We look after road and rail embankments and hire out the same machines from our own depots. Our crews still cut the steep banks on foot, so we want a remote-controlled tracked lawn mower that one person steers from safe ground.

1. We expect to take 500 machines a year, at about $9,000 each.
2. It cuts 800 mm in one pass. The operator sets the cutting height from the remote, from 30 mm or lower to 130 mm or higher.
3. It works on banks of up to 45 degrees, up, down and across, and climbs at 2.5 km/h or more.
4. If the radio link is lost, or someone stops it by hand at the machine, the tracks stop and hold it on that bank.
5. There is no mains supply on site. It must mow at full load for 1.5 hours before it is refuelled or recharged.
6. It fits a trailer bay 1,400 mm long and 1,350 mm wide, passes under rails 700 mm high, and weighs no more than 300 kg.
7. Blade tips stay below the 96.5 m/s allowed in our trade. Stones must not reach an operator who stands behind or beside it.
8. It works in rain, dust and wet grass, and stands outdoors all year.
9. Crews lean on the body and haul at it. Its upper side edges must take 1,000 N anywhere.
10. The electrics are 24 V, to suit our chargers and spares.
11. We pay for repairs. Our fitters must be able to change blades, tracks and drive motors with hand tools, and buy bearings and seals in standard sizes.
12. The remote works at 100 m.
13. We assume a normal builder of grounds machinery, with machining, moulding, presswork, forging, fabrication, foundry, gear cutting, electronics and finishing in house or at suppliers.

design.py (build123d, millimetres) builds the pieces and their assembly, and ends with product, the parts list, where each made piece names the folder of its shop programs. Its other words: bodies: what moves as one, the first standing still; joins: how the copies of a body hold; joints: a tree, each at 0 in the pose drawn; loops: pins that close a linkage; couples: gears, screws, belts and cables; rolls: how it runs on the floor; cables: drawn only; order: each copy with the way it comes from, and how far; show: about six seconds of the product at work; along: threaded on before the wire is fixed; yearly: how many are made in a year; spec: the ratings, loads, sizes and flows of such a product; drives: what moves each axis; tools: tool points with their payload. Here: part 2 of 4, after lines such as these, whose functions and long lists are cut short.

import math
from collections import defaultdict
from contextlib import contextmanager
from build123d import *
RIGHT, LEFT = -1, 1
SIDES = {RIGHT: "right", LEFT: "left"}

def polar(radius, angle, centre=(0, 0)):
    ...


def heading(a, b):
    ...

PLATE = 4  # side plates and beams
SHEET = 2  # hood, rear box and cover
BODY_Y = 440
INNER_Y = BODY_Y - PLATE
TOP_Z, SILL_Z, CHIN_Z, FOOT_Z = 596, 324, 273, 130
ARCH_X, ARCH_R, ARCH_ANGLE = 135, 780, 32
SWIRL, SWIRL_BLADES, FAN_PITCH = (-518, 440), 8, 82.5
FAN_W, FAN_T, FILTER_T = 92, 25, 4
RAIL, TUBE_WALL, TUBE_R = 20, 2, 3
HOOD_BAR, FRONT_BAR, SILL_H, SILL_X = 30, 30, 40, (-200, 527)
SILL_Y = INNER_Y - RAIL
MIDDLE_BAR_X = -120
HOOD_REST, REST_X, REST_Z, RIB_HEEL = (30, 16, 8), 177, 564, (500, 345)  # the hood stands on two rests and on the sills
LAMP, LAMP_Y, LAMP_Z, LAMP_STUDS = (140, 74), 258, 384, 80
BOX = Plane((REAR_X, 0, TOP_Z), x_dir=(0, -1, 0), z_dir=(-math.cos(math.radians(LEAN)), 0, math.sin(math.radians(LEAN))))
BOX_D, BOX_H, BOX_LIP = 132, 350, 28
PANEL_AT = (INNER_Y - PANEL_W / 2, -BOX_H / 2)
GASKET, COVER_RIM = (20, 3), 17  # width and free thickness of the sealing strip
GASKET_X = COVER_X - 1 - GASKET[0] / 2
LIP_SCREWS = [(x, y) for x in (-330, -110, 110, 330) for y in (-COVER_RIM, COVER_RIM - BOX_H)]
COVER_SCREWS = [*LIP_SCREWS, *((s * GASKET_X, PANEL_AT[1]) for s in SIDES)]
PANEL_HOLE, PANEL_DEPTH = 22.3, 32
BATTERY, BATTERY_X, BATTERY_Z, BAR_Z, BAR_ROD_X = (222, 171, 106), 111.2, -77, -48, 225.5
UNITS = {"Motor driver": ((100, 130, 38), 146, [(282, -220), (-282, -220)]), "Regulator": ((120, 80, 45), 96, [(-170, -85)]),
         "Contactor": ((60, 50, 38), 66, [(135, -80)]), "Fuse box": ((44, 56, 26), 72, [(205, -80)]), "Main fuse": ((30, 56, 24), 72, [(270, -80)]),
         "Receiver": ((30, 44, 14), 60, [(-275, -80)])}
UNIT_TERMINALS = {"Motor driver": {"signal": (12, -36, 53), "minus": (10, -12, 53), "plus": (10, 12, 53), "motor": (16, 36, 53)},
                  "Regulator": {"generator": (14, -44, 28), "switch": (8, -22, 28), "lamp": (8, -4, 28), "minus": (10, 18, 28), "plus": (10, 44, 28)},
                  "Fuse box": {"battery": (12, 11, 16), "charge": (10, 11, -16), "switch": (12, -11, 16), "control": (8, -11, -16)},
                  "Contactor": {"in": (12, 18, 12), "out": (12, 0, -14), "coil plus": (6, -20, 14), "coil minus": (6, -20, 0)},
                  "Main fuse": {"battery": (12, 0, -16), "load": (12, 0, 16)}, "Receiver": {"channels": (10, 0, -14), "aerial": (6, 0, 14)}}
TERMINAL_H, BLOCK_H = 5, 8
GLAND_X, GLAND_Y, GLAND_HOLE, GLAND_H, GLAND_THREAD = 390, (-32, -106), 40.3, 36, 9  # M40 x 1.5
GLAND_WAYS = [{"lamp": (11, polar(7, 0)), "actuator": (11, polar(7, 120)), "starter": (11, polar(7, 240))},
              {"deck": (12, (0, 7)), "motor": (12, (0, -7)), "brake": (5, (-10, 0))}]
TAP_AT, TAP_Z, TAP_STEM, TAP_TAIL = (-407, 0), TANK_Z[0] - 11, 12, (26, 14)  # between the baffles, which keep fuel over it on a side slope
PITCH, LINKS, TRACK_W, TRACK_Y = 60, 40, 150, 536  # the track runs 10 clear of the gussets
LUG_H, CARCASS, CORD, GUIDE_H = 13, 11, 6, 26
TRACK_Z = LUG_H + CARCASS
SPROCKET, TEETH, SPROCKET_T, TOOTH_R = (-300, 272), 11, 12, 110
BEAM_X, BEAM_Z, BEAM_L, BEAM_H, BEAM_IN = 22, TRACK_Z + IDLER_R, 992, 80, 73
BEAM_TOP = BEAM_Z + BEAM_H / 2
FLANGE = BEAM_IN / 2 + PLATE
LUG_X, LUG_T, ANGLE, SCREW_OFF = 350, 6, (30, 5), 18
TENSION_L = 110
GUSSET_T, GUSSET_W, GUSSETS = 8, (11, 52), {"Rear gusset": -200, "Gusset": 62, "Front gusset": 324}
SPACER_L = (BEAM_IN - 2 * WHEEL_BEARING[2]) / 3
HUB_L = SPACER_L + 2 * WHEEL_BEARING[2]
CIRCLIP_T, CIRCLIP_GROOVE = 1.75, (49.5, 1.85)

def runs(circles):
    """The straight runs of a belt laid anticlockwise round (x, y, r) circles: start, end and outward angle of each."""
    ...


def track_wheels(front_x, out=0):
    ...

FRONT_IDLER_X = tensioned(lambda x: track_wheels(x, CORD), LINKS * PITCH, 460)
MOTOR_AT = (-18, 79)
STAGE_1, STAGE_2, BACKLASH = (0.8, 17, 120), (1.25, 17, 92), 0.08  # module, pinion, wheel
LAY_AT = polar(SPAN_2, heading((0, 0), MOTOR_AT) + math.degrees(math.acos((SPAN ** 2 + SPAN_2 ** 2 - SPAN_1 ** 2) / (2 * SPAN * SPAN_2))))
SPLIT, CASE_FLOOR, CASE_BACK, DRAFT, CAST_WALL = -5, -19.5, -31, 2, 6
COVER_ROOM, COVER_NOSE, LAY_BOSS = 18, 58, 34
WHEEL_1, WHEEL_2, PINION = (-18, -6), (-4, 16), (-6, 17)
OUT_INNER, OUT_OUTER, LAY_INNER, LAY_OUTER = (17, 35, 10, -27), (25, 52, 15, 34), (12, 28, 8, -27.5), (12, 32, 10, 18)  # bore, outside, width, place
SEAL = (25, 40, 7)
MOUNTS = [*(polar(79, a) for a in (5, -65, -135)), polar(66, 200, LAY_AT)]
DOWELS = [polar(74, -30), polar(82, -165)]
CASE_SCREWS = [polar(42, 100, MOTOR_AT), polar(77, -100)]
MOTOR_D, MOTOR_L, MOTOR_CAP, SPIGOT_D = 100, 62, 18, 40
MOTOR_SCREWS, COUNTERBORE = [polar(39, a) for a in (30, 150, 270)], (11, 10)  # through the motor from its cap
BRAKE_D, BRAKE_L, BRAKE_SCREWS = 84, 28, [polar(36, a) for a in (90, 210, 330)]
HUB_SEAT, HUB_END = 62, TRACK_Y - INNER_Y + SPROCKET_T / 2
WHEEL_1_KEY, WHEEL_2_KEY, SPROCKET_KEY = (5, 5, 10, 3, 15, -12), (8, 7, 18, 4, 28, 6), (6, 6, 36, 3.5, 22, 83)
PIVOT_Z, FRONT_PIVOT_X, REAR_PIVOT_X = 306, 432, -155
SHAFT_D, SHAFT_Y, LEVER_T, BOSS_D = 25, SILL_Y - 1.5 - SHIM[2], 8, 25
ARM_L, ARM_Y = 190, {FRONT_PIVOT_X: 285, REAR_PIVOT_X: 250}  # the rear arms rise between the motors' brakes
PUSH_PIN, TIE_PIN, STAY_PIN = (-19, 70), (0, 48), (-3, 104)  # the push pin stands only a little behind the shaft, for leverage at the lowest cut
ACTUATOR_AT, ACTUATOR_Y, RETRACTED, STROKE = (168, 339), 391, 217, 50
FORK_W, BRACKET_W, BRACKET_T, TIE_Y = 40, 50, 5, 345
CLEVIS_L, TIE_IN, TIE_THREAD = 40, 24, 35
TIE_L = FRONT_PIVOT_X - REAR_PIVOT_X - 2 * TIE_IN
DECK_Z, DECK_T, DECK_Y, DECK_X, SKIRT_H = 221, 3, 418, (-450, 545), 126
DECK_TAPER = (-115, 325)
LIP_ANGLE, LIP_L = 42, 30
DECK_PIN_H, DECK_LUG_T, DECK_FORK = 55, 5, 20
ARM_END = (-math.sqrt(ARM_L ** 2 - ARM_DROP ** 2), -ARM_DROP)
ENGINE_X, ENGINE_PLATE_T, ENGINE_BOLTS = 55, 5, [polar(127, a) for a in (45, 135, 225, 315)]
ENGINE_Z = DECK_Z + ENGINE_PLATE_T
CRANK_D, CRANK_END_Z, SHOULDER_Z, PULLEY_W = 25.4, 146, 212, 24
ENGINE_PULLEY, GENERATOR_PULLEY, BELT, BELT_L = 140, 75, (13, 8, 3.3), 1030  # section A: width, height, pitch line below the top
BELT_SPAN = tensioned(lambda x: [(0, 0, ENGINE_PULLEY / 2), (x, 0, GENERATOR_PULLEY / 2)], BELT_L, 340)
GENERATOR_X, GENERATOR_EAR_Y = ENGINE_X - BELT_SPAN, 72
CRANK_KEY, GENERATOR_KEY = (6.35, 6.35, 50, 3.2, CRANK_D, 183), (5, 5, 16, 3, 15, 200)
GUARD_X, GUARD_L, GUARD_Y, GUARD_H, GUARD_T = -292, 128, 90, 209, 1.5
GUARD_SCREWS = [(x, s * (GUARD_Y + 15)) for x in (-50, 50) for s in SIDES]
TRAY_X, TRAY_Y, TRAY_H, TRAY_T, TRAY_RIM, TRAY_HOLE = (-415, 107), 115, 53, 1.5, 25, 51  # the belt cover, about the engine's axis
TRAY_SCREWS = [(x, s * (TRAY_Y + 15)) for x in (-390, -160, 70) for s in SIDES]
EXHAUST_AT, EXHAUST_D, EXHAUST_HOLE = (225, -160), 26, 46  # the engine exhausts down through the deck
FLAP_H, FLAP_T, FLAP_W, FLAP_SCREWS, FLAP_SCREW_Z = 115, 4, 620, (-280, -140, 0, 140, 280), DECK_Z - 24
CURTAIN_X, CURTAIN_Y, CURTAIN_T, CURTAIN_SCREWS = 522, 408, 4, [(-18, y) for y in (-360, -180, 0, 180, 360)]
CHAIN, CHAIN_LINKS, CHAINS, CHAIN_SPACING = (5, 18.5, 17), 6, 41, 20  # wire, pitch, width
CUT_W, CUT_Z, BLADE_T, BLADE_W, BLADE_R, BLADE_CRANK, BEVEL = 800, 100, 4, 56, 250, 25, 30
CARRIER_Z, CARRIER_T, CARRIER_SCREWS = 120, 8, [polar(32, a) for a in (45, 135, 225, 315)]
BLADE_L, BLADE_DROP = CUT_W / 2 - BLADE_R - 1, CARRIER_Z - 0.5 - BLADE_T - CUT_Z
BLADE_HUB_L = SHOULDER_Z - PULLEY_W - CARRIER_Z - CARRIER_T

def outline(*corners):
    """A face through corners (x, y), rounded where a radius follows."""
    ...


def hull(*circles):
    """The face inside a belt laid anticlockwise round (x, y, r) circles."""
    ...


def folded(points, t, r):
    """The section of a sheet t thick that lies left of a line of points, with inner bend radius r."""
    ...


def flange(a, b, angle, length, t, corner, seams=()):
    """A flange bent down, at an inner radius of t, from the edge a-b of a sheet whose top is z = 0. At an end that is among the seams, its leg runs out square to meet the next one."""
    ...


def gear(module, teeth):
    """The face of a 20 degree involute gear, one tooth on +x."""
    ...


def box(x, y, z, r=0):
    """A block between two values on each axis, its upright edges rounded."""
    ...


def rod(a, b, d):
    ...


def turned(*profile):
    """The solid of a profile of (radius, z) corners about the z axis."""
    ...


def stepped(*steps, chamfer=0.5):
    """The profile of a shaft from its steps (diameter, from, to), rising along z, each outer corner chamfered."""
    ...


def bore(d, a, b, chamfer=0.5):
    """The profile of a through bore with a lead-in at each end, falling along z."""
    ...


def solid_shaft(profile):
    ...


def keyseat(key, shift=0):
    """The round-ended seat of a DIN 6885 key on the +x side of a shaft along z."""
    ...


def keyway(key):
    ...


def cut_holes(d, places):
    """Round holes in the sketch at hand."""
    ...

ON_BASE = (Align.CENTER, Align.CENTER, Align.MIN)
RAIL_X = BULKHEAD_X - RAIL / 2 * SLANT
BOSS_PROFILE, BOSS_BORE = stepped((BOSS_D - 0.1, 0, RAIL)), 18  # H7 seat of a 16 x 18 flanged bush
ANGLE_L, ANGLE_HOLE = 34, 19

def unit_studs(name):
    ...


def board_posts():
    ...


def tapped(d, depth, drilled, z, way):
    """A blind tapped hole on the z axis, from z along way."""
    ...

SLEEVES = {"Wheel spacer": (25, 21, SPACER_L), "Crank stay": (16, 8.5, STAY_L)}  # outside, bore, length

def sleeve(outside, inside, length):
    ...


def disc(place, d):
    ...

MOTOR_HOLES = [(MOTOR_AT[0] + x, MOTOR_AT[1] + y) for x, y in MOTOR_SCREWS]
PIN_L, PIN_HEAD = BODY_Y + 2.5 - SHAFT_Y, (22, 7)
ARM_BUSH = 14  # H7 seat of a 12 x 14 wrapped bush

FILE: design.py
def lever(faces, holes):
    """A plate that is welded on a cross shaft."""
    with BuildPart() as plate:
        with BuildSketch():
            Circle(21)
            add(faces)
            for place, d in [((0, 0), SHAFT_D + 0.2), *holes]:
                cut_holes(d, [place])
        extrude(amount=LEVER_T / 2, both=True)
    return plate.part


def make_front_crank():
    return lever([hull((0, 0, 19), (*STAY_PIN, 14)), hull((0, 10, 14), (0, 78, 12), (*PUSH_PIN, 13))], [(PUSH_PIN, 10.2), (STAY_PIN, 9)])


def make_crank_ear():
    return lever([hull((0, 0, 19), (*PUSH_PIN, 13))], [(PUSH_PIN, 10.2)])


def make_tie_crank():
    return lever([hull((0, 0, 10), (*STAY_PIN, 10)), disc(TIE_PIN, 27), disc(STAY_PIN, 28)], [(TIE_PIN, 10.2), (STAY_PIN, 9)])


def make_rear_lever():
    return lever([hull((0, 0, 10), (*TIE_PIN, 10)), disc(TIE_PIN, 27)], [(TIE_PIN, 10.2)])


def make_lift_arm():
    return lever([hull((0, 0, 19), (ARM_L, 0, 15))], [((ARM_L, 0), ARM_BUSH)])


def make_crank_stay():
    return sleeve(*SLEEVES["Crank stay"])


def make_tie_rod():
    with BuildPart() as tie:  # M10 at both ends
        add(turned(*solid_shaft(stepped((10, 0, TIE_L)))))
    return tie.part


# ================================================================ Deck, about the engine's axis on its top face

CRANK_HOLE, GENERATOR_HOLE, TENSION_TRAVEL = 76, 40, 45


def make_deck():
    edge = 2 * DECK_T
    rear, front, knee = DECK_X[0] + edge - ENGINE_X, DECK_X[1] - ENGINE_X, DECK_TAPER[0] - ENGINE_X
    half = [(rear, edge - DECK_TAPER[1]), (knee, edge - DECK_Y), (front, edge - DECK_Y)]
    plan = half + [(x, -y) for x, y in half[::-1]]
    skirt = (90, SKIRT_H - edge)
    seams = [p for p in plan if p[0] == knee]  # each side's two skirts are MIG butt-welded over their whole depth, into one beam from the front lugs to the rear ones
    with BuildPart() as deck:
        with BuildSketch():
            add(outline(*plan))
            cut_holes(CRANK_HOLE, [(0, 0)])
            cut_holes(11, ENGINE_BOLTS)
            cut_holes(6.6, [(GUARD_X - ENGINE_X + x, y) for x, y in GUARD_SCREWS])
            cut_holes(8.7, TRAY_SCREWS)
            cut_holes(EXHAUST_HOLE, [EXHAUST_AT])
            cut_holes(6.6, [(CURTAIN_X - ENGINE_X + x, y) for x, y in CURTAIN_SCREWS])
            with Locations((-BELT_SPAN, 0)):
                SlotCenterToCenter(TENSION_TRAVEL, GENERATOR_HOLE, mode=Mode.SUBTRACT)
                with GridLocations(0, 2 * GENERATOR_EAR_Y, 1, 2):
                    SlotCenterToCenter(TENSION_TRAVEL, 9, mode=Mode.SUBTRACT)
            with Locations((front - 116, 0)):
                SlotOverall(26, 7, mode=Mode.SUBTRACT)
        extrude(amount=-DECK_T)
        for a, b, (angle, length) in zip(plan, plan[1:] + plan[:1], (skirt, skirt, (LIP_ANGLE, LIP_L), skirt, skirt, (90, 34))):
            add(flange(a, b, angle, length, DECK_T, 8, seams))
        add([rod((rear - edge, y, FLAP_SCREW_Z - DECK_Z), (rear, y, FLAP_SCREW_Z - DECK_Z), 6.6) for y in FLAP_SCREWS], mode=Mode.SUBTRACT)
    return deck.part


def make_engine_plate():
    with BuildPart() as plate:
        with BuildSketch():
            RectangleRounded(250, 520, 30)
            cut_holes(CRANK_HOLE, [(0, 0)])
            cut_holes(11, ENGINE_BOLTS)
            cut_holes(14, TRAY_SCREWS[-2:])
        extrude(amount=ENGINE_PLATE_T)
    return plate.part


def make_belt_cover():
    """A tray that shuts belt and pulleys off from the blades, upside down about the engine's axis."""
    t, wall, rim = TRAY_T, TRAY_Y + TRAY_T, TRAY_Y + TRAY_RIM
    half = [(rim, t - TRAY_H), (wall, t - TRAY_H), (wall, 0)]
    rear, front = ([(x, s * (TRAY_Y - t)) for s in SIDES] for x in TRAY_X)
    with BuildPart() as tray:
        with BuildSketch(Plane.YZ.offset(TRAY_X[0])):
            add(folded([*half, *[(-y, z) for y, z in half[::-1]]], t, t))
        extrude(amount=TRAY_X[1] - TRAY_X[0])
        for a, b in (rear[::-1], front):
            add(flange(a, b, 90, TRAY_H - 2 * t - 1, t, 2))
        add([rod((0, 0, -t), (0, 0, 0), TRAY_HOLE), *[rod((*p, -TRAY_H), (*p, t - TRAY_H), 7) for p in TRAY_SCREWS]], mode=Mode.SUBTRACT)
    return tray.part


def make_deck_lug():
    with BuildPart() as lug:
        with BuildSketch():
            add(outline((-24, 0), (24, 0), (13, DECK_PIN_H + 14, 13), (-13, DECK_PIN_H + 14, 13)))
            cut_holes(12.5, [(0, DECK_PIN_H)])
        extrude(amount=DECK_LUG_T / 2, both=True)
    return lug.part


def make_generator_guard():
    """One of two halves, which are welded together on top."""
    with BuildPart() as guard:
        with BuildSketch(Plane.YZ):
            add(folded([(GUARD_Y + 26, GUARD_T), (GUARD_Y, GUARD_T), (GUARD_Y, GUARD_H), (0, GUARD_H)], GUARD_T, SHEET))
        extrude(amount=GUARD_L / 2, both=True)
        with BuildSketch(Plane.XZ):
            with Locations((0, 72), (0, 166)), GridLocations(17, 0, 6, 1):
                SlotOverall(56, 7, rotation=90)
        extrude(amount=GUARD_Y, both=True, mode=Mode.SUBTRACT)
        add([rod((*p, 0), (*p, GUARD_T), 7) for p in GUARD_SCREWS], mode=Mode.SUBTRACT)
    return guard.part


def flap_piece(height, thickness):
    with BuildPart() as part:
        with BuildSketch():
            with Locations((0, 12 - height / 2)):
                RectangleRounded(FLAP_W, height, 4)
            cut_holes(6.6, [(y, 0) for y in FLAP_SCREWS])
        extrude(amount=thickness)
    return part.part


def make_rear_flap():
    return flap_piece(FLAP_H, FLAP_T)


def make_flap_strip():
    return flap_piece(24, DECK_T)


def make_curtain_bar():
    """About the row of chains on its lower face."""
    with BuildPart() as bar:
        add(box((CURTAIN_SCREWS[0][0] - 10, 9), (-CURTAIN_Y, CURTAIN_Y), (0, CURTAIN_T)))
        add([rod((*p, 0), (*p, CURTAIN_T), 6.6) for p in CURTAIN_SCREWS], mode=Mode.SUBTRACT)
    return bar.part


def make_curtain_chain():
    """It hangs from z = 0, where its top link is ground flat for the weld. The links are drawn 0.5 into each other, as one solid."""
    wire, pitch, width = CHAIN
    length = pitch + 2 * wire
    with BuildPart() as chain:
        for k in range(CHAIN_LINKS):
            with BuildSketch(Plane.XZ if k % 2 else Plane.YZ):
                with Locations((0, 0.5 - length / 2 - k * (pitch - 0.5))):
                    SlotOverall(length, width, rotation=90)
                    SlotOverall(pitch, width - 2 * wire, rotation=90, mode=Mode.SUBTRACT)
            extrude(amount=wire / 2, both=True)
        add(box((-9, 9), (-9, 9), (0, 1)), mode=Mode.SUBTRACT)
    return chain.part


def pulley_rim(pitch_d):
    """The rim of a pulley for section A to ISO 4183, rising along z: the groove has 34 degrees up to 118 across, and 38 above."""
    top, depth = pitch_d / 2 + BELT[2], BELT[1] + 3
    floor = BELT[0] / 2 - depth * math.tan(math.radians(17 if pitch_d <= 118 else 19))
    rim = stepped((2 * top, -PULLEY_W / 2, PULLEY_W / 2))
    return [*rim[:2], (top, -BELT[0] / 2), (top - depth, -floor), (top - depth, floor), (top, BELT[0] / 2), *rim[2:]]


def pulley(pitch_d, key):
    with BuildPart() as part:
        add(turned(*pulley_rim(pitch_d), *bore(key[4], -PULLEY_W / 2, PULLEY_W / 2)))
        add(keyway(key), mode=Mode.SUBTRACT)
    return part.part


def make_engine_pulley():
    return pulley(ENGINE_PULLEY, CRANK_KEY)


def make_generator_pulley():
    return pulley(GENERATOR_PULLEY, GENERATOR_KEY)


HUB_FLANGE = (85, 14)
BLADE_HUB_PROFILE = stepped((HUB_FLANGE[0], 0, HUB_FLANGE[1]), (45, HUB_FLANGE[1], BLADE_HUB_L))
BUSH_L = BLADE_T + 0.5
BLADE_BUSH_PROFILE, BLADE_BUSH_BORE = stepped((32, -3, 0), (20, 0, BUSH_L), chamfer=0.3), 12.2


def make_blade_hub():
    with BuildPart() as hub:
        add(turned(*BLADE_HUB_PROFILE, *bore(CRANK_D, 0, BLADE_HUB_L)))
        add([keyway(CRANK_KEY), *[rod((*p, 0), (*p, HUB_FLANGE[1]), 10) for p in CARRIER_SCREWS]], mode=Mode.SUBTRACT)
    return hub.part


def make_blade_carrier():
    with BuildPart() as carrier:
        with BuildSketch():
            add(hull((BLADE_R, 0, 28), (0, 0, 46)))
            mirror(about=Plane.YZ)
            cut_holes(12.5, [(-BLADE_R, 0), (0, 0), (BLADE_R, 0)])
            cut_holes(10.5, CARRIER_SCREWS)
        extrude(amount=CARRIER_T, dir=(0, 0, 1))
    return carrier.part


def make_blade_bush():
    with BuildPart() as bush:
        add(turned(*solid_shaft(BLADE_BUSH_PROFILE)))
        Hole(BLADE_BUSH_BORE / 2)
    return bush.part


BLADE_NECK, EDGE_X = 40, 80


def blade_blank():
    """About its pivot; the end is cranked down so that the edges are the lowest part of the rotor."""
    ramp, neck, half = BLADE_DROP / math.tan(math.radians(BLADE_CRANK)), BLADE_NECK / 2, BLADE_W / 2
    plan = [(-22, neck, neck - 1), (EDGE_X, neck), (EDGE_X + 8, half), (BLADE_L, half)]
    with BuildPart() as blade:
        with BuildSketch(Plane.XZ):
            add(folded([(-22, 0), (28, 0), (28 + ramp, -BLADE_DROP), (BLADE_L, -BLADE_DROP)], BLADE_T, 3 * BLADE_T))
        extrude(amount=half, both=True)
        with BuildSketch():
            add(outline(*plan, *[(x, -y, *r) for x, y, *r in plan[::-1]]))
            Circle(10.15, mode=Mode.SUBTRACT)
        extrude(amount=30, both=True, mode=Mode.INTERSECT)
    return blade.part


def make_blade():
    half, rise = BLADE_W / 2, BLADE_T / math.tan(math.radians(BEVEL))
    with BuildPart() as blade:
        add(blade_blank())
        with BuildSketch(Plane.YZ.offset(EDGE_X)):
            add([outline((s * half, -BLADE_DROP), (s * half, BLADE_T - BLADE_DROP), (s * (half - rise), BLADE_T - BLADE_DROP)) for s in SIDES])
        extrude(amount=BLADE_L, mode=Mode.SUBTRACT)
    return blade.part


# ================================================================ Bought units

def track_stations():
    """Each half pitch along the cords, from a window on the sprocket: the point on the inner face, and the outward angle."""
    circles = track_wheels(FRONT_IDLER_X, CORD)
    r, out, s = runs(circles), [], TRACK_PHASE
    for (a, b, angle), before, c in zip(r, r[-1:] + r, circles):
        arc, straight = c[2] * math.radians((angle - before[2]) % 360), math.dist(a, b)
        while s < arc + straight and len(out) < 2 * LINKS:
            way = angle - math.degrees(max(arc - s, 0) / c[2])
            out.append((polar(max(s - arc, 0), way + 90, polar(c[2] - CORD, way, c)), way))
            s += PITCH / 2
        s -= arc + straight
    return out


TRACK_PHASE = 12
SPROCKET_TURN = track_stations()[0][1] % 360


def make_track():
    """Rubber track 150 x 60 x 40, round its wheels in the x-y plane."""
    half = TRACK_W / 2
    tread = [(10.5, half - 0.5), (10.5, 46), (19, 36), (19, 11)]
    with BuildPart() as link:  # z points out of the loop
        with BuildSketch(Plane.XY.offset(CARCASS - 3)):
            add(outline(*tread, *[(-x, y) for x, y in tread[::-1]]))
        extrude(amount=LUG_H + 3, taper=14)
        add(box((-6, 6), (20, 30), (TRACK_Z - 4, TRACK_Z)), mode=Mode.SUBTRACT)
        add(Solid.make_loft([(Pos(0, y, z) * outline((-a, -b), (a, -b), (a, b), (-a, b))).outer_wire() for a, b, y, z in ((14, 9, 23, 2), (6, 4, 21, -GUIDE_H))], ruled=True))
        mirror(about=Plane.XZ)
    planes = [Plane(point, x_dir=polar(1, way + 90), z_dir=polar(1, way)) for point, way in track_stations()]
    with BuildPart() as track:
        with BuildSketch():
            add(hull(*track_wheels(FRONT_IDLER_X, CARCASS)))
            add(hull(*track_wheels(FRONT_IDLER_X)), mode=Mode.SUBTRACT)
        extrude(amount=half, both=True)
        with Locations(planes[::2]):
            Box(30, 16, 3 * CARCASS, mode=Mode.SUBTRACT)
        with Locations(planes[1::2]):
            add(link.solids())
    return track.part


def make_motor_can():
    """About the middle of its flange, the shaft toward +z."""
    with BuildPart() as can:
        add(turned((7.55, 3), (SPIGOT_D / 2 - 0.5, 3), (SPIGOT_D / 2 - 0.02, 2.5), (SPIGOT_D / 2 - 0.02, 0), (MOTOR_D / 2, 0), (MOTOR_D / 2, -MOTOR_L), (29, -MOTOR_L), (29, -12), (7.55, -12)))
        add([rod((*p, 0), (*p, -MOTOR_L), 6.6) for p in MOTOR_SCREWS], mode=Mode.SUBTRACT)
    return can.part


CAP_END = -MOTOR_L - MOTOR_CAP
MOTOR_LEAD, BRAKE_LEAD = (0, MOTOR_D / 2 + 6, CAP_END + MOTOR_CAP / 2), (0, BRAKE_D / 2 + 4, CAP_END - 20)


def make_motor_cap():
    """It holds the rear bearing and the Hall sensors."""
    with BuildPart() as cap:
        add(turned((7.55, -MOTOR_L), (MOTOR_D / 2 + 2, -MOTOR_L), (MOTOR_D / 2 + 2, CAP_END, 3), (7.55, CAP_END)))
        add(rod((0, 40, MOTOR_LEAD[2]), MOTOR_LEAD, 16))
        for place in MOTOR_SCREWS:
            add([rod((*place, -MOTOR_L), (*place, CAP_END), 6.6), rod((*place, CAP_END + COUNTERBORE[1]), (*place, CAP_END), COUNTERBORE[0])], mode=Mode.SUBTRACT)
    return cap.part


def make_motor_brake():
    """Coil, springs and armature round the disc on the rotor's tail; scallops let a key through to the motor's screws."""
    end = CAP_END - BRAKE_L
    with BuildPart() as brake:
        add(turned((27, CAP_END), (BRAKE_D / 2, CAP_END), (BRAKE_D / 2, end, 1.5), (0, end), (0, CAP_END - 8), (27, CAP_END - 8)))
        add([rod((0, 36, BRAKE_LEAD[2]), BRAKE_LEAD, 9), *[rod((*p, end), (*p, end - 4), 7) for p in BRAKE_SCREWS]])
        add([hexagon(3, end - 4, end - 2).translate(p) for p in BRAKE_SCREWS], mode=Mode.SUBTRACT)
        add([rod((*p, CAP_END), (*p, end), COUNTERBORE[0] + 1) for p in MOTOR_SCREWS], mode=Mode.SUBTRACT)
    return brake.part


def make_motor_rotor():
    with BuildPart() as rotor:
        add(turned(*solid_shaft(stepped((52, CAP_END - 7.8, CAP_END - 0.2), (15, CAP_END - 0.2, -MOTOR_L + 0.2), (56, -MOTOR_L + 0.2, -12.2), (15, -12.2, CASE_FLOOR - CASE_BACK)))))
        with BuildSketch(Plane.XY.offset(CASE_FLOOR - CASE_BACK - 0.5)):
            add(gear(*STAGE_1[:2]))
        extrude(amount=WHEEL_1[1] - CASE_FLOOR + 0.5, dir=(0, 0, 1))
    return rotor.part


def make_actuator_gearcase():
    """About the rear pin, which lies along y; the rod points to +x, and the motor lies above it."""
    with BuildPart() as case:
        with BuildSketch(Plane.YZ.offset(15)):
            with Locations((0, 20)):
                RectangleRounded(40, 84, 9)
        extrude(amount=19)
        with BuildSketch(Plane.YZ.offset(34)):
            RectangleRounded(40, 42, 6)
        extrude(amount=14)
        with BuildSketch(Plane.XZ):
            add(hull((0, 0, 10), (12, 0, 10)))
            Circle(5.1, mode=Mode.SUBTRACT)
        extrude(amount=BRACKET_W / 2 - BRACKET_T - 0.5, both=True)
    return case.part


def make_actuator_tube():
    with BuildPart() as tube:
        with BuildSketch(Plane.YZ.offset(48)):
            RectangleRounded(38, 40, 6)
            Circle(10.05, mode=Mode.SUBTRACT)
            with GridLocations(38, 22, 2, 2):
                Rectangle(2, 2, mode=Mode.SUBTRACT)
        extrude(amount=102)
    return tube.part


def make_actuator_wiper():
    with BuildPart() as cap:
        with BuildSketch(Plane.YZ.offset(150)):
            RectangleRounded(40, 42, 6)
        extrude(amount=8)
        add([rod((158, 0, 0), (164, 0, 0), 28), *[rod((158, a * 14, b * 15), (160, a * 14, b * 15), 6) for a in SIDES for b in SIDES]])
        add(rod((150, 0, 0), (164, 0, 0), 20.1), mode=Mode.SUBTRACT)
    return cap.part


def make_actuator_motor():
    with BuildPart() as motor:
        add([rod((34, 0, 41), (128, 0, 41), 39), rod((128, 0, 41), (132, 0, 41), 12)])
        fillet(motor.edges().filter_by(GeomType.CIRCLE).group_by(Axis.X)[1].sort_by(SortBy.RADIUS)[-1], 2)
    return motor.part


def make_actuator_rod():
    """About its front pin."""
    with BuildPart() as ram:
        add([rod((50 - RETRACTED, 0, 0), (0, 0, 0), 20), rod((0, LEVER_T + 0.5 - FORK_W / 2, 0), (0, FORK_W / 2 - LEVER_T - 0.5, 0), 22)])
        add(rod((0, -FORK_W, 0), (0, FORK_W, 0), 10.2), mode=Mode.SUBTRACT)
    return ram.part


def make_clevis():
    """DIN 71752 G 10 x 20, about its pin, which lies along y."""
    with BuildPart() as clevis:
        add(box((-12, 26), (-10, 10), (-10, 10)))
        fillet(clevis.edges().filter_by(Axis.Y).group_by(Axis.X)[0], 7)
        add(rod((26, 0, 0), (CLEVIS_L, 0, 0), 18))
        add([box((-12, 20), (-5, 5), (-10, 10)), rod((0, -10, 0), (0, 10, 0), 10.05), rod((20, 0, 0), (CLEVIS_L, 0, 0), 10)], mode=Mode.SUBTRACT)
    return clevis.part


def make_engine_block():
    """About the crankshaft, on its mounting face; the cylinder points forward."""
    with BuildPart() as block:
        add(box((-108, 108), (-108, 108), (0, 24), 18))
        add(turned((0, 24), (104, 24), (118, 60), (118, 70), (122, 70), (122, 78), (118, 78), (112, 185), (0, 185)))
        add([rod((0, 0, -10), (0, 0, 0), CRANK_HOLE - 1), rod((90, 0, 112), (235, 0, 112), 104), box((232, 272), (-66, 66), (48, 176), 12)])
        add([box((x, x + 3), (-74, 74), (44, 180)) for x in range(130, 230, 11)])
        add([rod((-70, -80, 60), (-108, -150, 108), 24), rod((235, -66, 100), (235, -105, 100), 32), rod((215, 66, 140), (215, 118, 140), 42), rod((215, 96, 92), (215, 96, 125), 40)])
        add([rod((0, 0, -10), (0, 0, 150), 32.1), rod((0, 0, 60), (0, 0, 130), 100.4)], mode=Mode.SUBTRACT)
        add([tapped(10, 20, 22, 0, 1).translate(p) for p in ENGINE_BOLTS], mode=Mode.SUBTRACT)
    return block.part


def make_crankshaft():
    end, shoulder = CRANK_END_Z - ENGINE_Z, SHOULDER_Z - ENGINE_Z
    with BuildPart() as shaft:
        add(turned(*solid_shaft(stepped((CRANK_D - 0.03, end, shoulder), (32, shoulder, 60.2), (100, 60.2, 129.8), (32, 129.8, 149)))))
        add([keyseat(CRANK_KEY, -ENGINE_Z), tapped(12, 28, 33, end, 1)], mode=Mode.SUBTRACT)
    return shaft.part


def make_engine_shroud():
    """Blower housing with its air intake, and the air cleaner."""
    with BuildPart() as shroud:
        with BuildSketch(Plane.XY.offset(185)):
            add(hull((0, 0, 160), (205, -45, 45), (205, 45, 45)))
        extrude(amount=72, taper=5)
        fillet(shroud.edges().group_by(Axis.Z)[-1], 22)
        add(turned((0, 257), (112, 257), (100, 283, 8), (0, 283)))
        with BuildSketch(Plane.XY.offset(283)):
            with PolarLocations(66, 24):
                SlotOverall(44, 7)
        extrude(amount=-5, mode=Mode.SUBTRACT)
        add(box((140, 280), (118, 205), (115, 235), 18))
        add(box((140, 200), (60, 140), (190, 225)))
    return shroud.part


def make_valve_cover():
    with BuildPart() as cover:
        with BuildSketch(Plane.YZ.offset(272)):
            with Locations((0, 112)):
                RectangleRounded(100, 104, 18)
        extrude(amount=28, taper=8)
    return cover.part


STARTER_AT, STARTER_BOLT, STARTER_STUD = (22, -168), (60, -160), (-28, -176, 160)


def make_starter_motor():
    with BuildPart() as starter:
        add(turned((0, 62), (30, 62, 5), (30, 140), (35, 140), (35, 148), (29, 150), (27, 185), (0, 185)).translate(STARTER_AT))
        add([box((-48, -8), (-176, -146), (118, 178), 5), rod((-28, -161, 178), (-28, -161, 185), 12), rod((-12, -160, 150), (0, -164, 150), 20)])
        with BuildSketch(Plane.XY.offset(177)):  # the flange, and its bolt
            add(hull((*STARTER_AT, 24), (*STARTER_BOLT, 11)))
        extrude(amount=8, dir=(0, 0, 1))
        add(hexagon(13, 171, 177).translate(STARTER_BOLT))
        with Locations(Plane(STARTER_STUD, z_dir=(0, -1, 0))):  # the solenoid's terminal
            add([hexagon(13, 0, 6), rod((0, 0, 0), (0, 0, 12), 8)])
    return starter.part


def make_muffler():
    with BuildPart() as muffler:
        add(box((133, 268), (-215, -105), (48, 144)))
        fillet(muffler.edges(), 16)
        add(rod((*EXHAUST_AT, 48), (*EXHAUST_AT, -22), EXHAUST_D))
        add(rod((*EXHAUST_AT, 60), (*EXHAUST_AT, -22), EXHAUST_D - 3), mode=Mode.SUBTRACT)
    return muffler.part


def make_muffler_guard():
    with BuildPart() as guard:
        for z in (62, 95, 128, 160):
            add(rod((103, -228, z), (280, -228, z), 4))
        for y in (-200, -172, -144, -116):
            add(rod((103, y, 160), (280, y, 160), 4))
        for x in (160, 245):
            add([rod((x, -225, 58), (x, -225, 158), 4), rod((x, -228, 157), (x, -112, 157), 4), rod((x, -160, 144), (x, -160, 157), 8)])
    return guard.part


def make_dipstick():
    neck = Plane((-108, -150, 108), z_dir=(-38, -70, 48))
    with BuildPart() as stick:
        with Locations(neck):
            Cylinder(17, 12, align=ON_BASE)
            Box(38, 7, 28, align=ON_BASE)
    return stick.part


def make_generator():
    """About its shaft, on its mounting face."""
    with BuildPart() as body:
        with BuildSketch():
            add(hull((0, GENERATOR_EAR_Y, 12), (0, 0, 56)))
            mirror(about=Plane.XZ)
            cut_holes(8, [(0, s * GENERATOR_EAR_Y) for s in SIDES])
        extrude(amount=14, dir=(0, 0, 1))
        add(turned((0, 14), (56, 14), (56, 36), (58, 36), (58, 92), (56, 92), (56, 135, 10), (0, 135)))
        with BuildSketch(Plane.XY.offset(135)):
            with PolarLocations(32, 14):
                SlotOverall(20, 5)
        extrude(amount=-5, mode=Mode.SUBTRACT)
        add([rod((0, 0, 0), (0, 0, 115), 20.1), rod((0, 0, 30), (0, 0, 100), 70.4)], mode=Mode.SUBTRACT)
    return body.part


def make_generator_rotor():
    shoulder = SHOULDER_Z - DECK_Z
    seat_end = shoulder - PULLEY_W + 1
    with BuildPart() as rotor:
        add(turned(*solid_shaft(stepped((10, seat_end - 16, seat_end), (GENERATOR_KEY[4] - 0.03, seat_end, shoulder), (20, shoulder, 30.2), (70, 30.2, 99.8), (20, 99.8, 114)))))
        add(keyseat(GENERATOR_KEY, -DECK_Z), mode=Mode.SUBTRACT)
    return rotor.part


def make_v_belt():
    width, height, top = BELT
    path = hull((0, 0, ENGINE_PULLEY / 2), (-BELT_SPAN, 0, GENERATOR_PULLEY / 2)).outer_wire()
    low, r = width / 2 - height * math.tan(math.radians(19)), ENGINE_PULLEY / 2 + top
    with BuildPart() as belt:
        with BuildSketch(Plane.XZ):
            add(outline((r, -width / 2), (r, width / 2), (r - height, low), (r - height, -low)))
        sweep(path=path)
    return belt.part


def make_lamp_body():
    """On the nose, shining toward +z."""
    with BuildPart() as body:
        with BuildSketch():
            RectangleRounded(LAMP[0] - 6, LAMP[1] - 6, 20)
        extrude(amount=22)
        fillet(body.edges().group_by(Axis.Z)[-1], 4)
        add(box((-49, 49), (-24, 24), (10, 22), 7), mode=Mode.SUBTRACT)
        add([*[rod((s * LAMP_STUDS / 2, 0, -12), (s * LAMP_STUDS / 2, 0, 0), 5) for s in SIDES], rod((0, 0, -8), (0, 0, 0), 12)])
    return body.part


def make_lamp_reflector():
    with BuildPart() as reflector:
        add(box((-49, 49), (-24, 24), (10, 25), 7))
        with BuildSketch(Plane.XY.offset(25)):
            with GridLocations(0, 15, 1, 3):
                SlotOverall(88, 10)
        extrude(amount=-2, mode=Mode.SUBTRACT)
    return reflector.part


def make_lamp_lens():
    with BuildPart() as lens:
        with BuildSketch():
            RectangleRounded(*LAMP, 23)
        extrude(amount=28)
        fillet(lens.edges().group_by(Axis.Z)[-1], 5)
        with BuildSketch():  # the rim that lies on the nose
            RectangleRounded(LAMP[0] + 4, LAMP[1] + 4, 25)
        extrude(amount=7)
        fillet(lens.faces().filter_by(Plane.XY).filter_by_position(Axis.Z, 6.9, 7.1)[0].outer_wire().edges(), 1.5)
        with BuildSketch():
            RectangleRounded(LAMP[0] - 6, LAMP[1] - 6, 20)
        extrude(amount=25, mode=Mode.SUBTRACT)
    return lens.part


def make_fuel_cap():
    """About the neck's end."""
    with BuildPart() as cap:
        add(turned((15, -14), (20, -14), (21, -12), (21, 12, 4), (0, 13), (0, 0), (15, 0)))
        with PolarLocations(25, 6):
            Cylinder(7, 40, mode=Mode.SUBTRACT)
    return cap.part


def make_fuel_tap():
    """Its M10 x 1 stem points to -z, its hose tail to +x."""
    stem, root, tail = (0, 0, -TAP_STEM), (0, 0, TAP_TAIL[1]), (TAP_TAIL[0], 0, TAP_TAIL[1])
    with BuildPart() as tap:
        add([rod(stem, (0, 0, 0), 10), rod((0, 0, 0), (0, 0, 24), 17), rod(root, tail, 7), box((-3, 3), (-12, 12), (24, 30))])
        add([rod(stem, (0, 0, TAP_TAIL[1] + 2), 4.5), rod(root, tail, 4)], mode=Mode.SUBTRACT)
    return tap.part


BATTERY_POSTS = [(s * 85, BATTERY[1] + 18, -25) for s in SIDES]


def make_battery():
    with BuildPart() as battery:
        add(box((-BATTERY[0] / 2, BATTERY[0] / 2), (0, BATTERY[1]), (-BATTERY[2] / 2, BATTERY[2] / 2)))
        fillet(battery.edges(), 4)
        add([rod((x, BATTERY[1], z), (x, y, z), 16) for x, y, z in BATTERY_POSTS])
    return battery.part


def make_unit(name, fins=0, fin_h=10):
    """An electrical unit on a foot with two holes; its terminals stand on the top."""
    (w, length, height), pitch, _ = UNITS[name]
    h = height - TERMINAL_H
    with BuildPart() as unit:
        with BuildSketch():
            RectangleRounded(w, pitch + 14, 4)
            cut_holes(5.5, [(0, s * pitch / 2) for s in SIDES])
        extrude(amount=3)
        add(box((-w / 2, w / 2), (-length / 2, length / 2), (3, h), 4))
        add([box((x - 2, x + 2), (-length / 2, length / 2 - 24), (h - fin_h, h)) for x in ((k - (fins - 1) / 2) * 8 for k in range(fins))], mode=Mode.SUBTRACT)
        add([rod((x, y, h), (x, y, height), d) for d, x, y in UNIT_TERMINALS[name].values()])
    return unit.part


def make_fan():
    with BuildPart() as fan:
        with BuildSketch():
            RectangleRounded(FAN_W, FAN_W, 5)
            Circle(44, mode=Mode.SUBTRACT)
            with GridLocations(FAN_PITCH, FAN_PITCH, 2, 2):
                Circle(2.15, mode=Mode.SUBTRACT)
        extrude(amount=FAN_T)
        Cylinder(18.5, 23, align=ON_BASE)
        Box(90, 4, 3, align=ON_BASE)
        Box(4, 90, 3, align=ON_BASE)
        with Locations((0, 0, 14)), PolarLocations(29, 7):
            Box(25, 20, 1.2, rotation=(40, 0, 0))
    return fan.part


def make_fan_filter():
    with BuildPart() as frame:  # the frame's grid, without the mat in it
        with BuildSketch():
            RectangleRounded(FAN_W, FAN_W, 5)
            Circle(44, mode=Mode.SUBTRACT)
            with GridLocations(FAN_PITCH, FAN_PITCH, 2, 2):
                Circle(2.15, mode=Mode.SUBTRACT)
            with GridLocations(30, 0, 2, 1):
                Rectangle(2, 86)
            with GridLocations(0, 30, 1, 2):
                Rectangle(86, 2)
        extrude(amount=FILTER_T)
    return frame.part


def make_cover_gasket():
    """At its free thickness, on the cover's inner face."""
    (width, thickness), height = GASKET, BOX_H - 2 * COVER_RIM
    with BuildPart() as gasket:
        with BuildSketch():
            with Locations((0, -BOX_H / 2)):
                Rectangle(2 * GASKET_X + width, height + width)
                Rectangle(2 * GASKET_X - width, height - width, mode=Mode.SUBTRACT)
            cut_holes(7, COVER_SCREWS)
        extrude(amount=-thickness)
    return gasket.part

def make_panel_unit(head, handle=None):
    """A 22 mm panel fitting: head is its profile above the panel, handle the sizes of a bar or bezel on it."""
    with BuildPart() as unit:
        add(turned((0, -PANEL_DEPTH), (10, -PANEL_DEPTH), (10, -14), (11, -14), (11, 0), *head, (0, head[-1][1])))
        if handle:
            add(box((-handle[0] / 2, handle[0] / 2), (-handle[1] / 2, handle[1] / 2), (head[-1][1], head[-1][1] + handle[2]), 2))
    return unit.part


def make_gland(row):
    """Body, cap nut and seal, about the face that lies on the wall."""
    with BuildPart() as gland:
        add(turned((0, -GLAND_THREAD), (19.3, -GLAND_THREAD), (20, 0.7 - GLAND_THREAD), (20, 23), (21.5, 23), (21.5, GLAND_H, 6), (0, GLAND_H)))
        add([hexagon(45, 0, 8.6), hexagon(45, 9.6, 23)], rotation=(0, 0, 30))
        for d, place in GLAND_WAYS[row].values():
            with Locations(place):
                Hole(d / 2)
    return gland.part


CLIP_AT = (22, 15)


def make_cable_clip():
    """About its screw; the loop lies toward +x, along y."""
    with BuildPart() as clip:
        add(box((-7, CLIP_AT[0]), (-6, 6), (0, 1.6)))
        add(rod((CLIP_AT[0], -6, CLIP_AT[1]), (CLIP_AT[0], 6, CLIP_AT[1]), 2 * CLIP_AT[1]))
        add([rod((CLIP_AT[0], -6, CLIP_AT[1]), (CLIP_AT[0], 6, CLIP_AT[1]), 26), rod((0, 0, 0), (0, 0, 2), 5.3)], mode=Mode.SUBTRACT)
    return clip.part


BUNDLE_AT, BUNDLE = (-300, 394, 543), 11  # two leads, side by side


def make_cable_tie():
    """Round two leads along z; its head and tail point to -y."""
    with BuildPart() as tie:
        with BuildSketch():
            SlotOverall(2 * BUNDLE + 2.4, BUNDLE + 2.4)
            SlotOverall(2 * BUNDLE, BUNDLE, mode=Mode.SUBTRACT)
        extrude(amount=2.4, both=True)
        add([box((-4, 4), (-12, -6), (-4, 4)), box((-0.6, 0.6), (-28, -12), (-2.4, 2.4))])
    return tie.part


# ================================================================ Standard parts

THREAD_PITCH = {3: 0.5, 4: 0.7, 5: 0.8, 6: 1, 8: 1.25, 10: 1.5, 12: 1.75, 16: 2}
SPANNER = {4: 7, 5: 8, 6: 10, 8: 13, 10: 16, 12: 18, 16: 24, 22: 27, 40: 46}
NUT_H = {4: 3.2, 5: 4.7, 6: 5.2, 8: 6.8, 10: 8.4, 12: 10.8, 16: 14.8, 22: 5, 40: 5}
WASHERS = {5: (5.3, 10, 1), 6: (6.4, 12, 1.6), 8: (8.4, 16, 1.6), 10: (10.5, 20, 2), 12: (13, 24, 2.5), 16: (17, 30, 3)}
LARGE_WASHER = (10.5, 30, 2.5)
LOCK_NUT_H = {4: 5, 5: 6.2, 6: 7, 8: 9.2, 10: 11.4, 12: 14.4, 16: 19.6}
SHOULDER_SCREWS = {10: (8, 13, 16, 7, 5, 6.25, 2.8), 12: (10, 16, 18, 8, 6, 7.9, 3)}  # thread, its length, head, its height, key, neck, its length


def hexagon(across, a, b):
    return Solid.extrude(outline(*[polar(across / math.sqrt(3), 60 * k) for k in range(6)]), (0, 0, b - a)).translate((0, 0, a))


def headed(d, length, head, key):
    """A screw with a turned head and a hexagon socket."""
    top = head[-1][1]
    with BuildPart() as screw:
        add(turned((0, -length), (d / 2 - 0.1 * d, -length), (d / 2, 0.1 * d - length), (d / 2, min(0, head[0][1] - 0.01)), *head, (0, top)))
        add(hexagon(key, top - 0.6 * key, top), mode=Mode.SUBTRACT)
    return screw.part


def make_cap_screw(d, length):
    head, key = {4: (7, 3), 6: (10, 5), 8: (13, 6), 10: (16, 8)}[d]
    return headed(d, length, [(d / 2, 0), (head / 2, 0), (head / 2, 0.9 * d), (head / 2 - 0.1 * d, d)], key)


def make_dome_screw(d, length, head, height, key):
    return headed(d, length, [(d / 2, 0), (head / 2, 0), (head / 2, 0.2 * height), (0.38 * head, 0.7 * height), (0.24 * head, height)], key)


def make_countersunk_screw(d, length):
    return headed(d, length, [(d / 2, -0.62 * d), (1.12 * d, 0)], 3)


def make_hex_bolt(d, length):
    with BuildPart() as bolt:
        add([hexagon(SPANNER[d], 0, {8: 5.3, 10: 6.4, 12: 7.5}[d]), rod((0, 0, -length), (0, 0, 0), d)])
    return bolt.part


def make_shoulder_screw(d, length):
    """About the shoulder's end."""
    thread, thread_l, head, height, key, neck, neck_l = SHOULDER_SCREWS[d]
    with BuildPart() as screw:
        add(turned(*solid_shaft(stepped((thread, -thread_l, -neck_l), (neck, -neck_l, 0), (d, 0, length - 2), (0.94 * d, length - 2, length), (head, length, length + height), chamfer=0.3))))
        add(hexagon(key, length + 0.4 * height, length + height), mode=Mode.SUBTRACT)
    return screw.part


def make_nut(d, locking=False):
    with BuildPart() as nut:
        add(hexagon(SPANNER[d], 0, NUT_H[d]))
        if locking:
            add(turned((0, NUT_H[d]), (0.47 * SPANNER[d], NUT_H[d]), (0.4 * SPANNER[d], LOCK_NUT_H[d]), (0, LOCK_NUT_H[d])))
        Hole(d / 2)
    return nut.part


def make_ring(inside, outside, width):
    """A washer, a plain bush or a bearing's ring."""
    with BuildPart() as ring:
        Cylinder(outside / 2, width, align=ON_BASE)
        Hole(inside / 2)
    return ring.part


def race(bearing):
    return bearing[0] + 0.32 * (bearing[1] - bearing[0])


def make_inner_ring(bearing):
    return make_ring(bearing[0], race(bearing), bearing[2])


def make_outer_ring(bearing):
    inside, outside, width = race(bearing) / 2 + 0.05, bearing[1] / 2, bearing[2]
    lip = outside - 0.3 * (outside - inside)
    with BuildPart() as ring:
        add(turned((inside, 0.3), (lip, 0.3), (lip, 0), (outside, 0), (outside, width), (lip, width), (lip, width - 0.3), (inside, width - 0.3)))
    return ring.part


def make_pin(d, a, b):
    with BuildPart() as pin:
        add(turned(*solid_shaft(stepped((d, a, b), chamfer=0.4))))
    return pin.part


def make_circlip():
    outer = CIRCLIP_GROOVE[0] / 2
    with BuildPart() as ring:
        with BuildSketch():
            Circle(outer)
            with Locations((0, -0.9)):
                Circle(outer - 3.5, mode=Mode.SUBTRACT)
            with Locations([polar(outer - 3.4, a) for a in (-73, -107)]):
                Circle(3)
                Circle(1.25, mode=Mode.SUBTRACT)
            Rectangle(7.3, outer, align=(Align.CENTER, Align.MAX), mode=Mode.SUBTRACT)
        extrude(amount=CIRCLIP_T)
    return ring.part


def make_shaft_seal():
    inside, outside, width = SEAL[0] / 2, SEAL[1] / 2, SEAL[2]
    with BuildPart() as seal:
        add(turned((inside, 0), (outside, 0), (outside, width), (outside - 2, width), (outside - 2, 2), (inside + 2.5, 2), (inside + 2.5, width - 0.5), (inside + 1.5, width - 0.5),
                   (inside, width - 2), (inside + 1.4, 2), (inside, 0.7)))
    return seal.part


def make_flanged_bush():
    with BuildPart() as bush:
        add(turned((8, 1), (12, 1), (12, 0), (BOSS_BORE / 2, 0), (BOSS_BORE / 2, -16), (8, -16)))
    return bush.part


def make_clinch_nut():
    with BuildPart() as nut:
        add(turned((3, -0.9), (4.35, -0.9), (4.35, 0), (5.5, 0), (5.5, 4), (3, 4)))
    return nut.part


def make_key(width, height, length, *_):
    with BuildPart() as key:
        with BuildSketch():
            SlotOverall(length, width)
        extrude(amount=height)
        chamfer(key.edges().group_by(Axis.Z)[0] + key.edges().group_by(Axis.Z)[-1], 0.3)
    return key.part


# ================================================================ Where each copy goes, in the order of assembly

PLACES, BODIES, JOINS, STEPS = defaultdict(list), defaultdict(list, frame=[]), [], [[]]
UP, DOWN, AHEAD, FLIP = (0, 0, 1), (0, 0, -1), (1, 0, 0), Rot(180, 0, 0)


def put(piece, place, body="frame"):
    PLACES[piece].append(place)
    BODIES[body].append(copy := f"{piece}-{len(PLACES[piece])}")
    return copy


def step(copies, way, travel):
    STEPS[-1].append({"put": copies, "from": [round(v, 5) for v in way], "travel": travel} if STEPS[-1] else {"put": copies})


def axis(place, sign=1):
    return tuple(Plane(place).z_dir * sign)


def fit(piece, place, body="frame", way=None, travel=40, **joins):
    """Places a copy, which comes in along its own z unless a way is given, and joins it to others."""
    copy = put(piece, place, body)
    step([copy], way or axis(place), travel)
    JOINS.extend([copy, other, how] for how, others in joins.items() for other in ([others] if isinstance(others, str) else others))
    return copy


@contextmanager
def group(name, way=UP, travel=0):
    """What is built aside first, and then put in as one."""
    STEPS.append([])
    yield
    steps = STEPS.pop()
    STEPS[-1].append({"group": name, "steps": steps})
    step(["@" + name], way, travel) if any("put" in s for s in STEPS[-1]) else STEPS[-1].append({"put": ["@" + name]})


def outward(side, x, y, z, turn=0):
    """A place on one side, its z pointing away from the middle plane and its y up."""
    return Plane((x, side * y, z), x_dir=(-side, 0, 0), z_dir=(0, side, 0)).location * Rot(0, 0, turn)


def inward(side, x, y, z):
    return outward(-side, x, -y, z)


def upright(x, y, z, turn=0):
    """A place for a plate that is drawn in x and z."""
    return outward(RIGHT, x, -y, z, turn)


def in_box(x, y, z):
    return BOX.location * Pos(x, y, z)


def along(place, z):
    return place * Pos(0, 0, z)


def screw(piece, place, washer=None, body="frame", travel=None):
    """A screw and its washer, on a face whose normal is the place's z."""
    # Screws and pivot pins in tapped holes go in with thread-locking fluid, which the joins leave out
    if washer:
        fit("Large washer M10" if washer == "large" else f"Washer M{washer}", place, body, travel=4)
        place = along(place, LARGE_WASHER[2] if washer == "large" else WASHERS[washer][2])
    return fit(piece, place, body, travel=travel or int(piece.rpartition("x")[2]) + 2)


def lock_nut(d, place, body="frame", washer=True, travel=16):
    if washer:
        fit(f"Washer M{d}", place, body, travel=travel)
    return fit(f"Lock nut M{d}", along(place, WASHERS[d][2] if washer else 0), body, travel=travel)


def bearing(number, place, inner, outer, way, housing=None, shaft=None):
    """It is pressed into its housing or onto its shaft, and its other ring slides."""
    rings = [put(f"Bearing {number} inner ring", place, inner), put(f"Bearing {number} outer ring", place, outer)]
    step(rings, way, 30 if housing else 105)
    JOINS.append([rings[1], housing, "press"] if housing else [rings[0], shaft, "press"])


def shoulder_pin(d, length, place, body):
    fit(f"Shoulder screw {d}x{length}", along(place, -length), body, travel=length + 20)
    lock_nut(d - 2, along(place, -length) * FLIP, body, travel=SHOULDER_SCREWS[d][1] + 0.5)


def fit_key(key, shaft, body, shift=0):
    width, height, length, depth, d, z = key
    fit(f"Key {width}x{height}x{length}", shaft * Plane((d / 2 - depth, 0, z + shift), x_dir=UP, z_dir=AHEAD).location, body, travel=10)


def by_path(copy, *moves):
    STEPS[-1].append({"put": [copy], "path": [[round(v, 3) for v in move] for move in moves]})


def weld_side(side):
    out, into = (0, side, 0), (0, -side, 0)
    plate = fit("Side plate", upright(0, BODY_Y if side == LEFT else -INNER_Y, 0))
    rail = fit("Top rail", Pos(RAIL_X, side * (INNER_Y - RAIL / 2), TOP_Z - RAIL / 2), way=into, weld=plate)
    sill = fit("Sill", Pos(SILL_X[0], side * (INNER_Y - RAIL / 2), SILL_Z - SILL_H / 2), way=into, weld=plate)
    bosses = [fit("Pivot boss", inward(side, x, INNER_Y, PIVOT_Z), weld=sill) for x in (FRONT_PIVOT_X, REAR_PIVOT_X)]
    fit("Actuator bracket", Pos(ACTUATOR_AT[0], side * ACTUATOR_Y, ACTUATOR_AT[1]), way=into, weld=sill)
    fit("Hood rest", Pos(REST_X, side * INNER_Y, REST_Z) * Rot(0, 0, 90 + 90 * side), way=into, weld=plate)
    beam = fit("Track beam", Pos(BEAM_X, side * TRACK_Y, BEAM_Z) * Rot(0, 0, 90 - 90 * side), way=out, weld=plate)
    cheek = fit("Beam cheek", inward(side, BEAM_X, TRACK_Y - BEAM_IN / 2, BEAM_Z), way=DOWN, weld=beam)
    across = lambda x, y, z: Plane((x, side * y, z), x_dir=out, z_dir=(side, 0, 0)).location
    for piece, x in GUSSETS.items():
        fit(piece, across(x, BODY_Y, BEAM_TOP), way=UP, weld=[plate, beam])
    for end in SIDES:
        fit("Tension lug", across(BEAM_X + end * LUG_X, TRACK_Y + FLANGE, BEAM_Z), way=out, weld=beam)
        fit("Tension lug", across(BEAM_X + end * LUG_X, TRACK_Y - FLANGE, BEAM_Z) * Rot(0, 0, 180), way=DOWN, weld=cheek)
    return plate, rail, sill, bosses


def weld_frame():
    with group("right side"):
        right = weld_side(RIGHT)
    with group("rear box", (0, 1, 0), 50):
        shell = fit("Rear box", in_box(0, 0, 0))
        for place in (p for name in UNITS for p in unit_studs(name)):
            fit("Stud M5x16", in_box(*place, -BOX_D), way=axis(BOX.location, -1), travel=20, press=shell)
        for place in board_posts():
            fit("Standoff M3x12", in_box(*place, -BOX_D), way=axis(BOX.location, -1), travel=20, press=shell)
        for place in LIP_SCREWS:
            fit("Clinch nut M6", in_box(*place, -2 * SHEET) * FLIP, travel=5, press=shell)
        panels = {}
        for side, name in SIDES.items():
            with group(f"{name} switch panel", axis(BOX.location), 20):
                panels[side] = fit("Switch panel", in_box(-side * PANEL_AT[0], PANEL_AT[1], -2 * SHEET) * Rot(0, 0, 90 - 90 * side), weld=shell)
                fit("Clinch nut M6", in_box(-side * GASKET_X, PANEL_AT[1], -2 * SHEET) * FLIP, travel=5, press=panels[side])
    JOINS.extend([a, b, "weld"] for a, b in ((shell, right[0]), (shell, right[1]), (panels[RIGHT], right[0])))
    across = Rot(0, 0, 90)
    hood_bar = fit("Hood bar", Pos(ARCH_X - HOOD_BAR / 2, -INNER_Y, TOP_Z - RAIL / 2) * across, way=UP, weld=right[:2])
    bars = [fit(piece, Pos(x, -SILL_Y, SILL_Z - SILL_H / 2) * across, way=UP, travel=60, weld=right[2]) for piece, x in (("Front bar", SILL_X[1] - FRONT_BAR / 2), ("Middle bar", MIDDLE_BAR_X))]
    with group("left side", (0, 1, 0), 60):
        left = weld_side(LEFT)
    JOINS.extend([a, b, "weld"] for a, b in ((shell, left[0]), (shell, left[1]), (hood_bar, left[0]), (hood_bar, left[1]), (panels[LEFT], left[0]), *((bar, left[2]) for bar in bars)))
    for side, bosses in ((RIGHT, right[3]), (LEFT, left[3])):
        for x, boss in zip((FRONT_PIVOT_X, REAR_PIVOT_X), bosses):
            fit("Flanged bush", inward(side, x, SILL_Y, PIVOT_Z), press=boss)


WHEELS = {}


def fit_wheel(side, name, piece, x, z):
    body, middle = f"{SIDES[side]} {name}", outward(side, x, TRACK_Y, z)
    with group(body, DOWN, 170):
        hub = fit(piece, middle, body)
        for place in (middle, middle * FLIP):
            fit("Bore circlip", along(place, SPACER_L / 2 - CIRCLIP_T), body, snap=hub)
        bearing(6204, along(middle, SPACER_L / 2), "frame", body, axis(middle), hub)
        fit("Wheel spacer", along(middle, -SPACER_L / 2), way=axis(middle, -1))
        bearing(6204, along(middle * FLIP, SPACER_L / 2), "frame", body, axis(middle, -1), hub)
        fit("Wheel axle", middle, travel=80)
        for place in (middle, middle * FLIP):
            fit("Wheel spacer", along(place, HUB_L / 2))
    WHEELS[body] = (hub, side, x, z)
    for out in SIDES:
        axle_end = outward(out, x, out * side * TRACK_Y + FLANGE, z)
        if piece == "Roller":
            screw("Cap screw M10x20", axle_end, "large")
        else:
            fit_tensioner(f"{body} tensioner, {SIDES[out]}", axle_end.position, out)
            screw("Hex bolt M10x25", along(axle_end, ANGLE[1]), 10)


def fit_tensioner(name, axle_end, out):
    """One at each end of an idler's axle, so that it can be set square."""
    x, y, z = axle_end
    end = 1 if x > BEAM_X else -1
    heel, lug = x - end * ANGLE_HOLE, BEAM_X + end * LUG_X
    on_screw = lambda at, way: Plane((at, y + out * SCREW_OFF, z), x_dir=UP, z_dir=(way, 0, 0)).location
    with group(name, (end, 0, 0), TENSION_L):
        angle = fit("Tension angle", Plane((heel, y, z), x_dir=(end, 0, 0), z_dir=(0, 0, end * out)).location)
        fit("Tension screw", on_screw(heel + end * (ANGLE[1] - TENSION_L), -end), travel=10, weld=angle)
        fit("Nut M10", on_screw(lug + end * LUG_T / 2, end), way=(-end, 0, 0), travel=TENSION_L)
    fit("Nut M10", on_screw(lug - end * LUG_T / 2, -end), travel=60)


def meshed(turn, a, b, teeth_a, teeth_b):
    """How the gear at b is turned, to mesh with the gear at a."""
    way = heading(a, b)
    return way + 180 + 180 / teeth_b - (turn - way) * teeth_a / teeth_b


def fit_drive(side):
    name = SIDES[side]
    output, lay, motor = f"{name} sprocket", f"{name} pinion shaft", f"{name} motor"
    at = lambda p=(0, 0), z=0, turn=90: outward(side, SPROCKET[0] + p[0], INNER_Y + z, SPROCKET[1] + p[1], turn if side == RIGHT else 180 - turn)
    flat = lambda p=(0, 0), z=0: outward(side, SPROCKET[0] + p[0], INNER_Y + z, SPROCKET[1] + p[1])
    out, into = (0, side, 0), (0, -side, 0)
    lay_turn = meshed(SPROCKET_TURN, (0, 0), LAY_AT, STAGE_2[2], STAGE_2[1])
    on_output, on_lay = at(turn=SPROCKET_TURN), at(LAY_AT, turn=lay_turn)
    with group(f"{name} gearmotor", into, 145):
        case = fit(f"{name.title()} gear case", flat())
        for place in DOWELS:
            fit("Dowel 5x16", flat(place, -16.5), travel=20, press=case)
        with group(f"{name} gears", out, 150):  # meshed on the bench, and lowered into the case together
            with group(f"{name} output shaft"):
                shaft = fit("Output shaft", on_output, output)
                fit_key(WHEEL_2_KEY, on_output, output)
                fit("Output wheel", on_output, output, way=into, travel=50, press=shaft)
                bearing(6003, flat(z=OUT_INNER[3]), output, "frame", into, shaft=shaft)
                bearing(6205, flat(z=OUT_OUTER[3]), output, "frame", out, shaft=shaft)
            with group(lay, tuple(Vector(LAY_AT[0], 0, LAY_AT[1]).normalized()), 80):
                pinion = fit("Pinion shaft", on_lay, lay)
                fit_key(WHEEL_1_KEY, on_lay, lay)
                fit("First wheel", on_lay, lay, way=into, press=pinion)
                bearing(6001, flat(LAY_AT, LAY_INNER[3]), lay, "frame", into, shaft=pinion)
                bearing(6201, flat(LAY_AT, LAY_OUTER[3]), lay, "frame", out, shaft=pinion)
        with group(f"{name} gear cover", out, 150):
            cover = fit(f"{name.title()} gear cover", flat())
            fit("Shaft seal", flat(z=COVER_NOSE) * FLIP, way=out, press=cover)
        for place in CASE_SCREWS:  # the case is filled with grease, and the joint and the motor's flange get liquid gasket, neither of them drawn
            screw("Countersunk screw M5x16", flat(place))
        step([*(put(f"Motor {part}", flat(MOTOR_AT, CASE_BACK)) for part in ("can", "cap", "brake")),
              put("Motor rotor", at(MOTOR_AT, CASE_BACK, meshed(lay_turn, LAY_AT, MOTOR_AT, STAGE_1[2], STAGE_1[1])), motor)], into, 40)
        for place in MOTOR_HOLES:
            screw("Cap screw M6x80", flat(place, CASE_BACK + CAP_END + COUNTERBORE[1]) * FLIP, travel=120)
    for place in MOUNTS:
        screw("Cap screw M8x30", flat(place, PLATE), 8)
    fit_key(SPROCKET_KEY, on_output, output)
    with group(f"{name} sprocket and hub", out, 70):
        hub = fit("Sprocket hub", on_output, output)
        fit("Sprocket", along(on_output, HUB_END - SPROCKET_T), output, weld=hub)
    lock_nut(16, along(on_output, HUB_END), output, travel=30)  # 40 N m: the key drives, and the nut only holds the hub on its shoulder


def fit_lift_shaft(body, x, levers):
    with group(body, DOWN, 300):
        shaft = fit("Cross shaft", upright(x, 0, PIVOT_Z), body)
        arms = [fit("Lift arm", upright(x, s * ARM_Y[x], PIVOT_Z, heading((0, 0), ARM_END)), body, (0, s, 0), 180, weld=shaft) for s in SIDES]
        for piece, y in levers:
            for s in SIDES:
                fit(piece, upright(x, s * y, PIVOT_Z), body, (0, s, 0), 80, weld=shaft)
        for s, arm in zip(SIDES, arms):
            fit("Arm bush", outward(s, x + ARM_END[0], ARM_Y[x] - LEVER_T / 2, PIVOT_Z + ARM_END[1]), body, press=arm)
    for s in SIDES:
        fit("Shim ring", outward(s, x, SHAFT_Y, PIVOT_Z), body, DOWN)
        fit("Pivot pin", outward(s, x, SHAFT_Y + PIN_L, PIVOT_Z), body, travel=50)
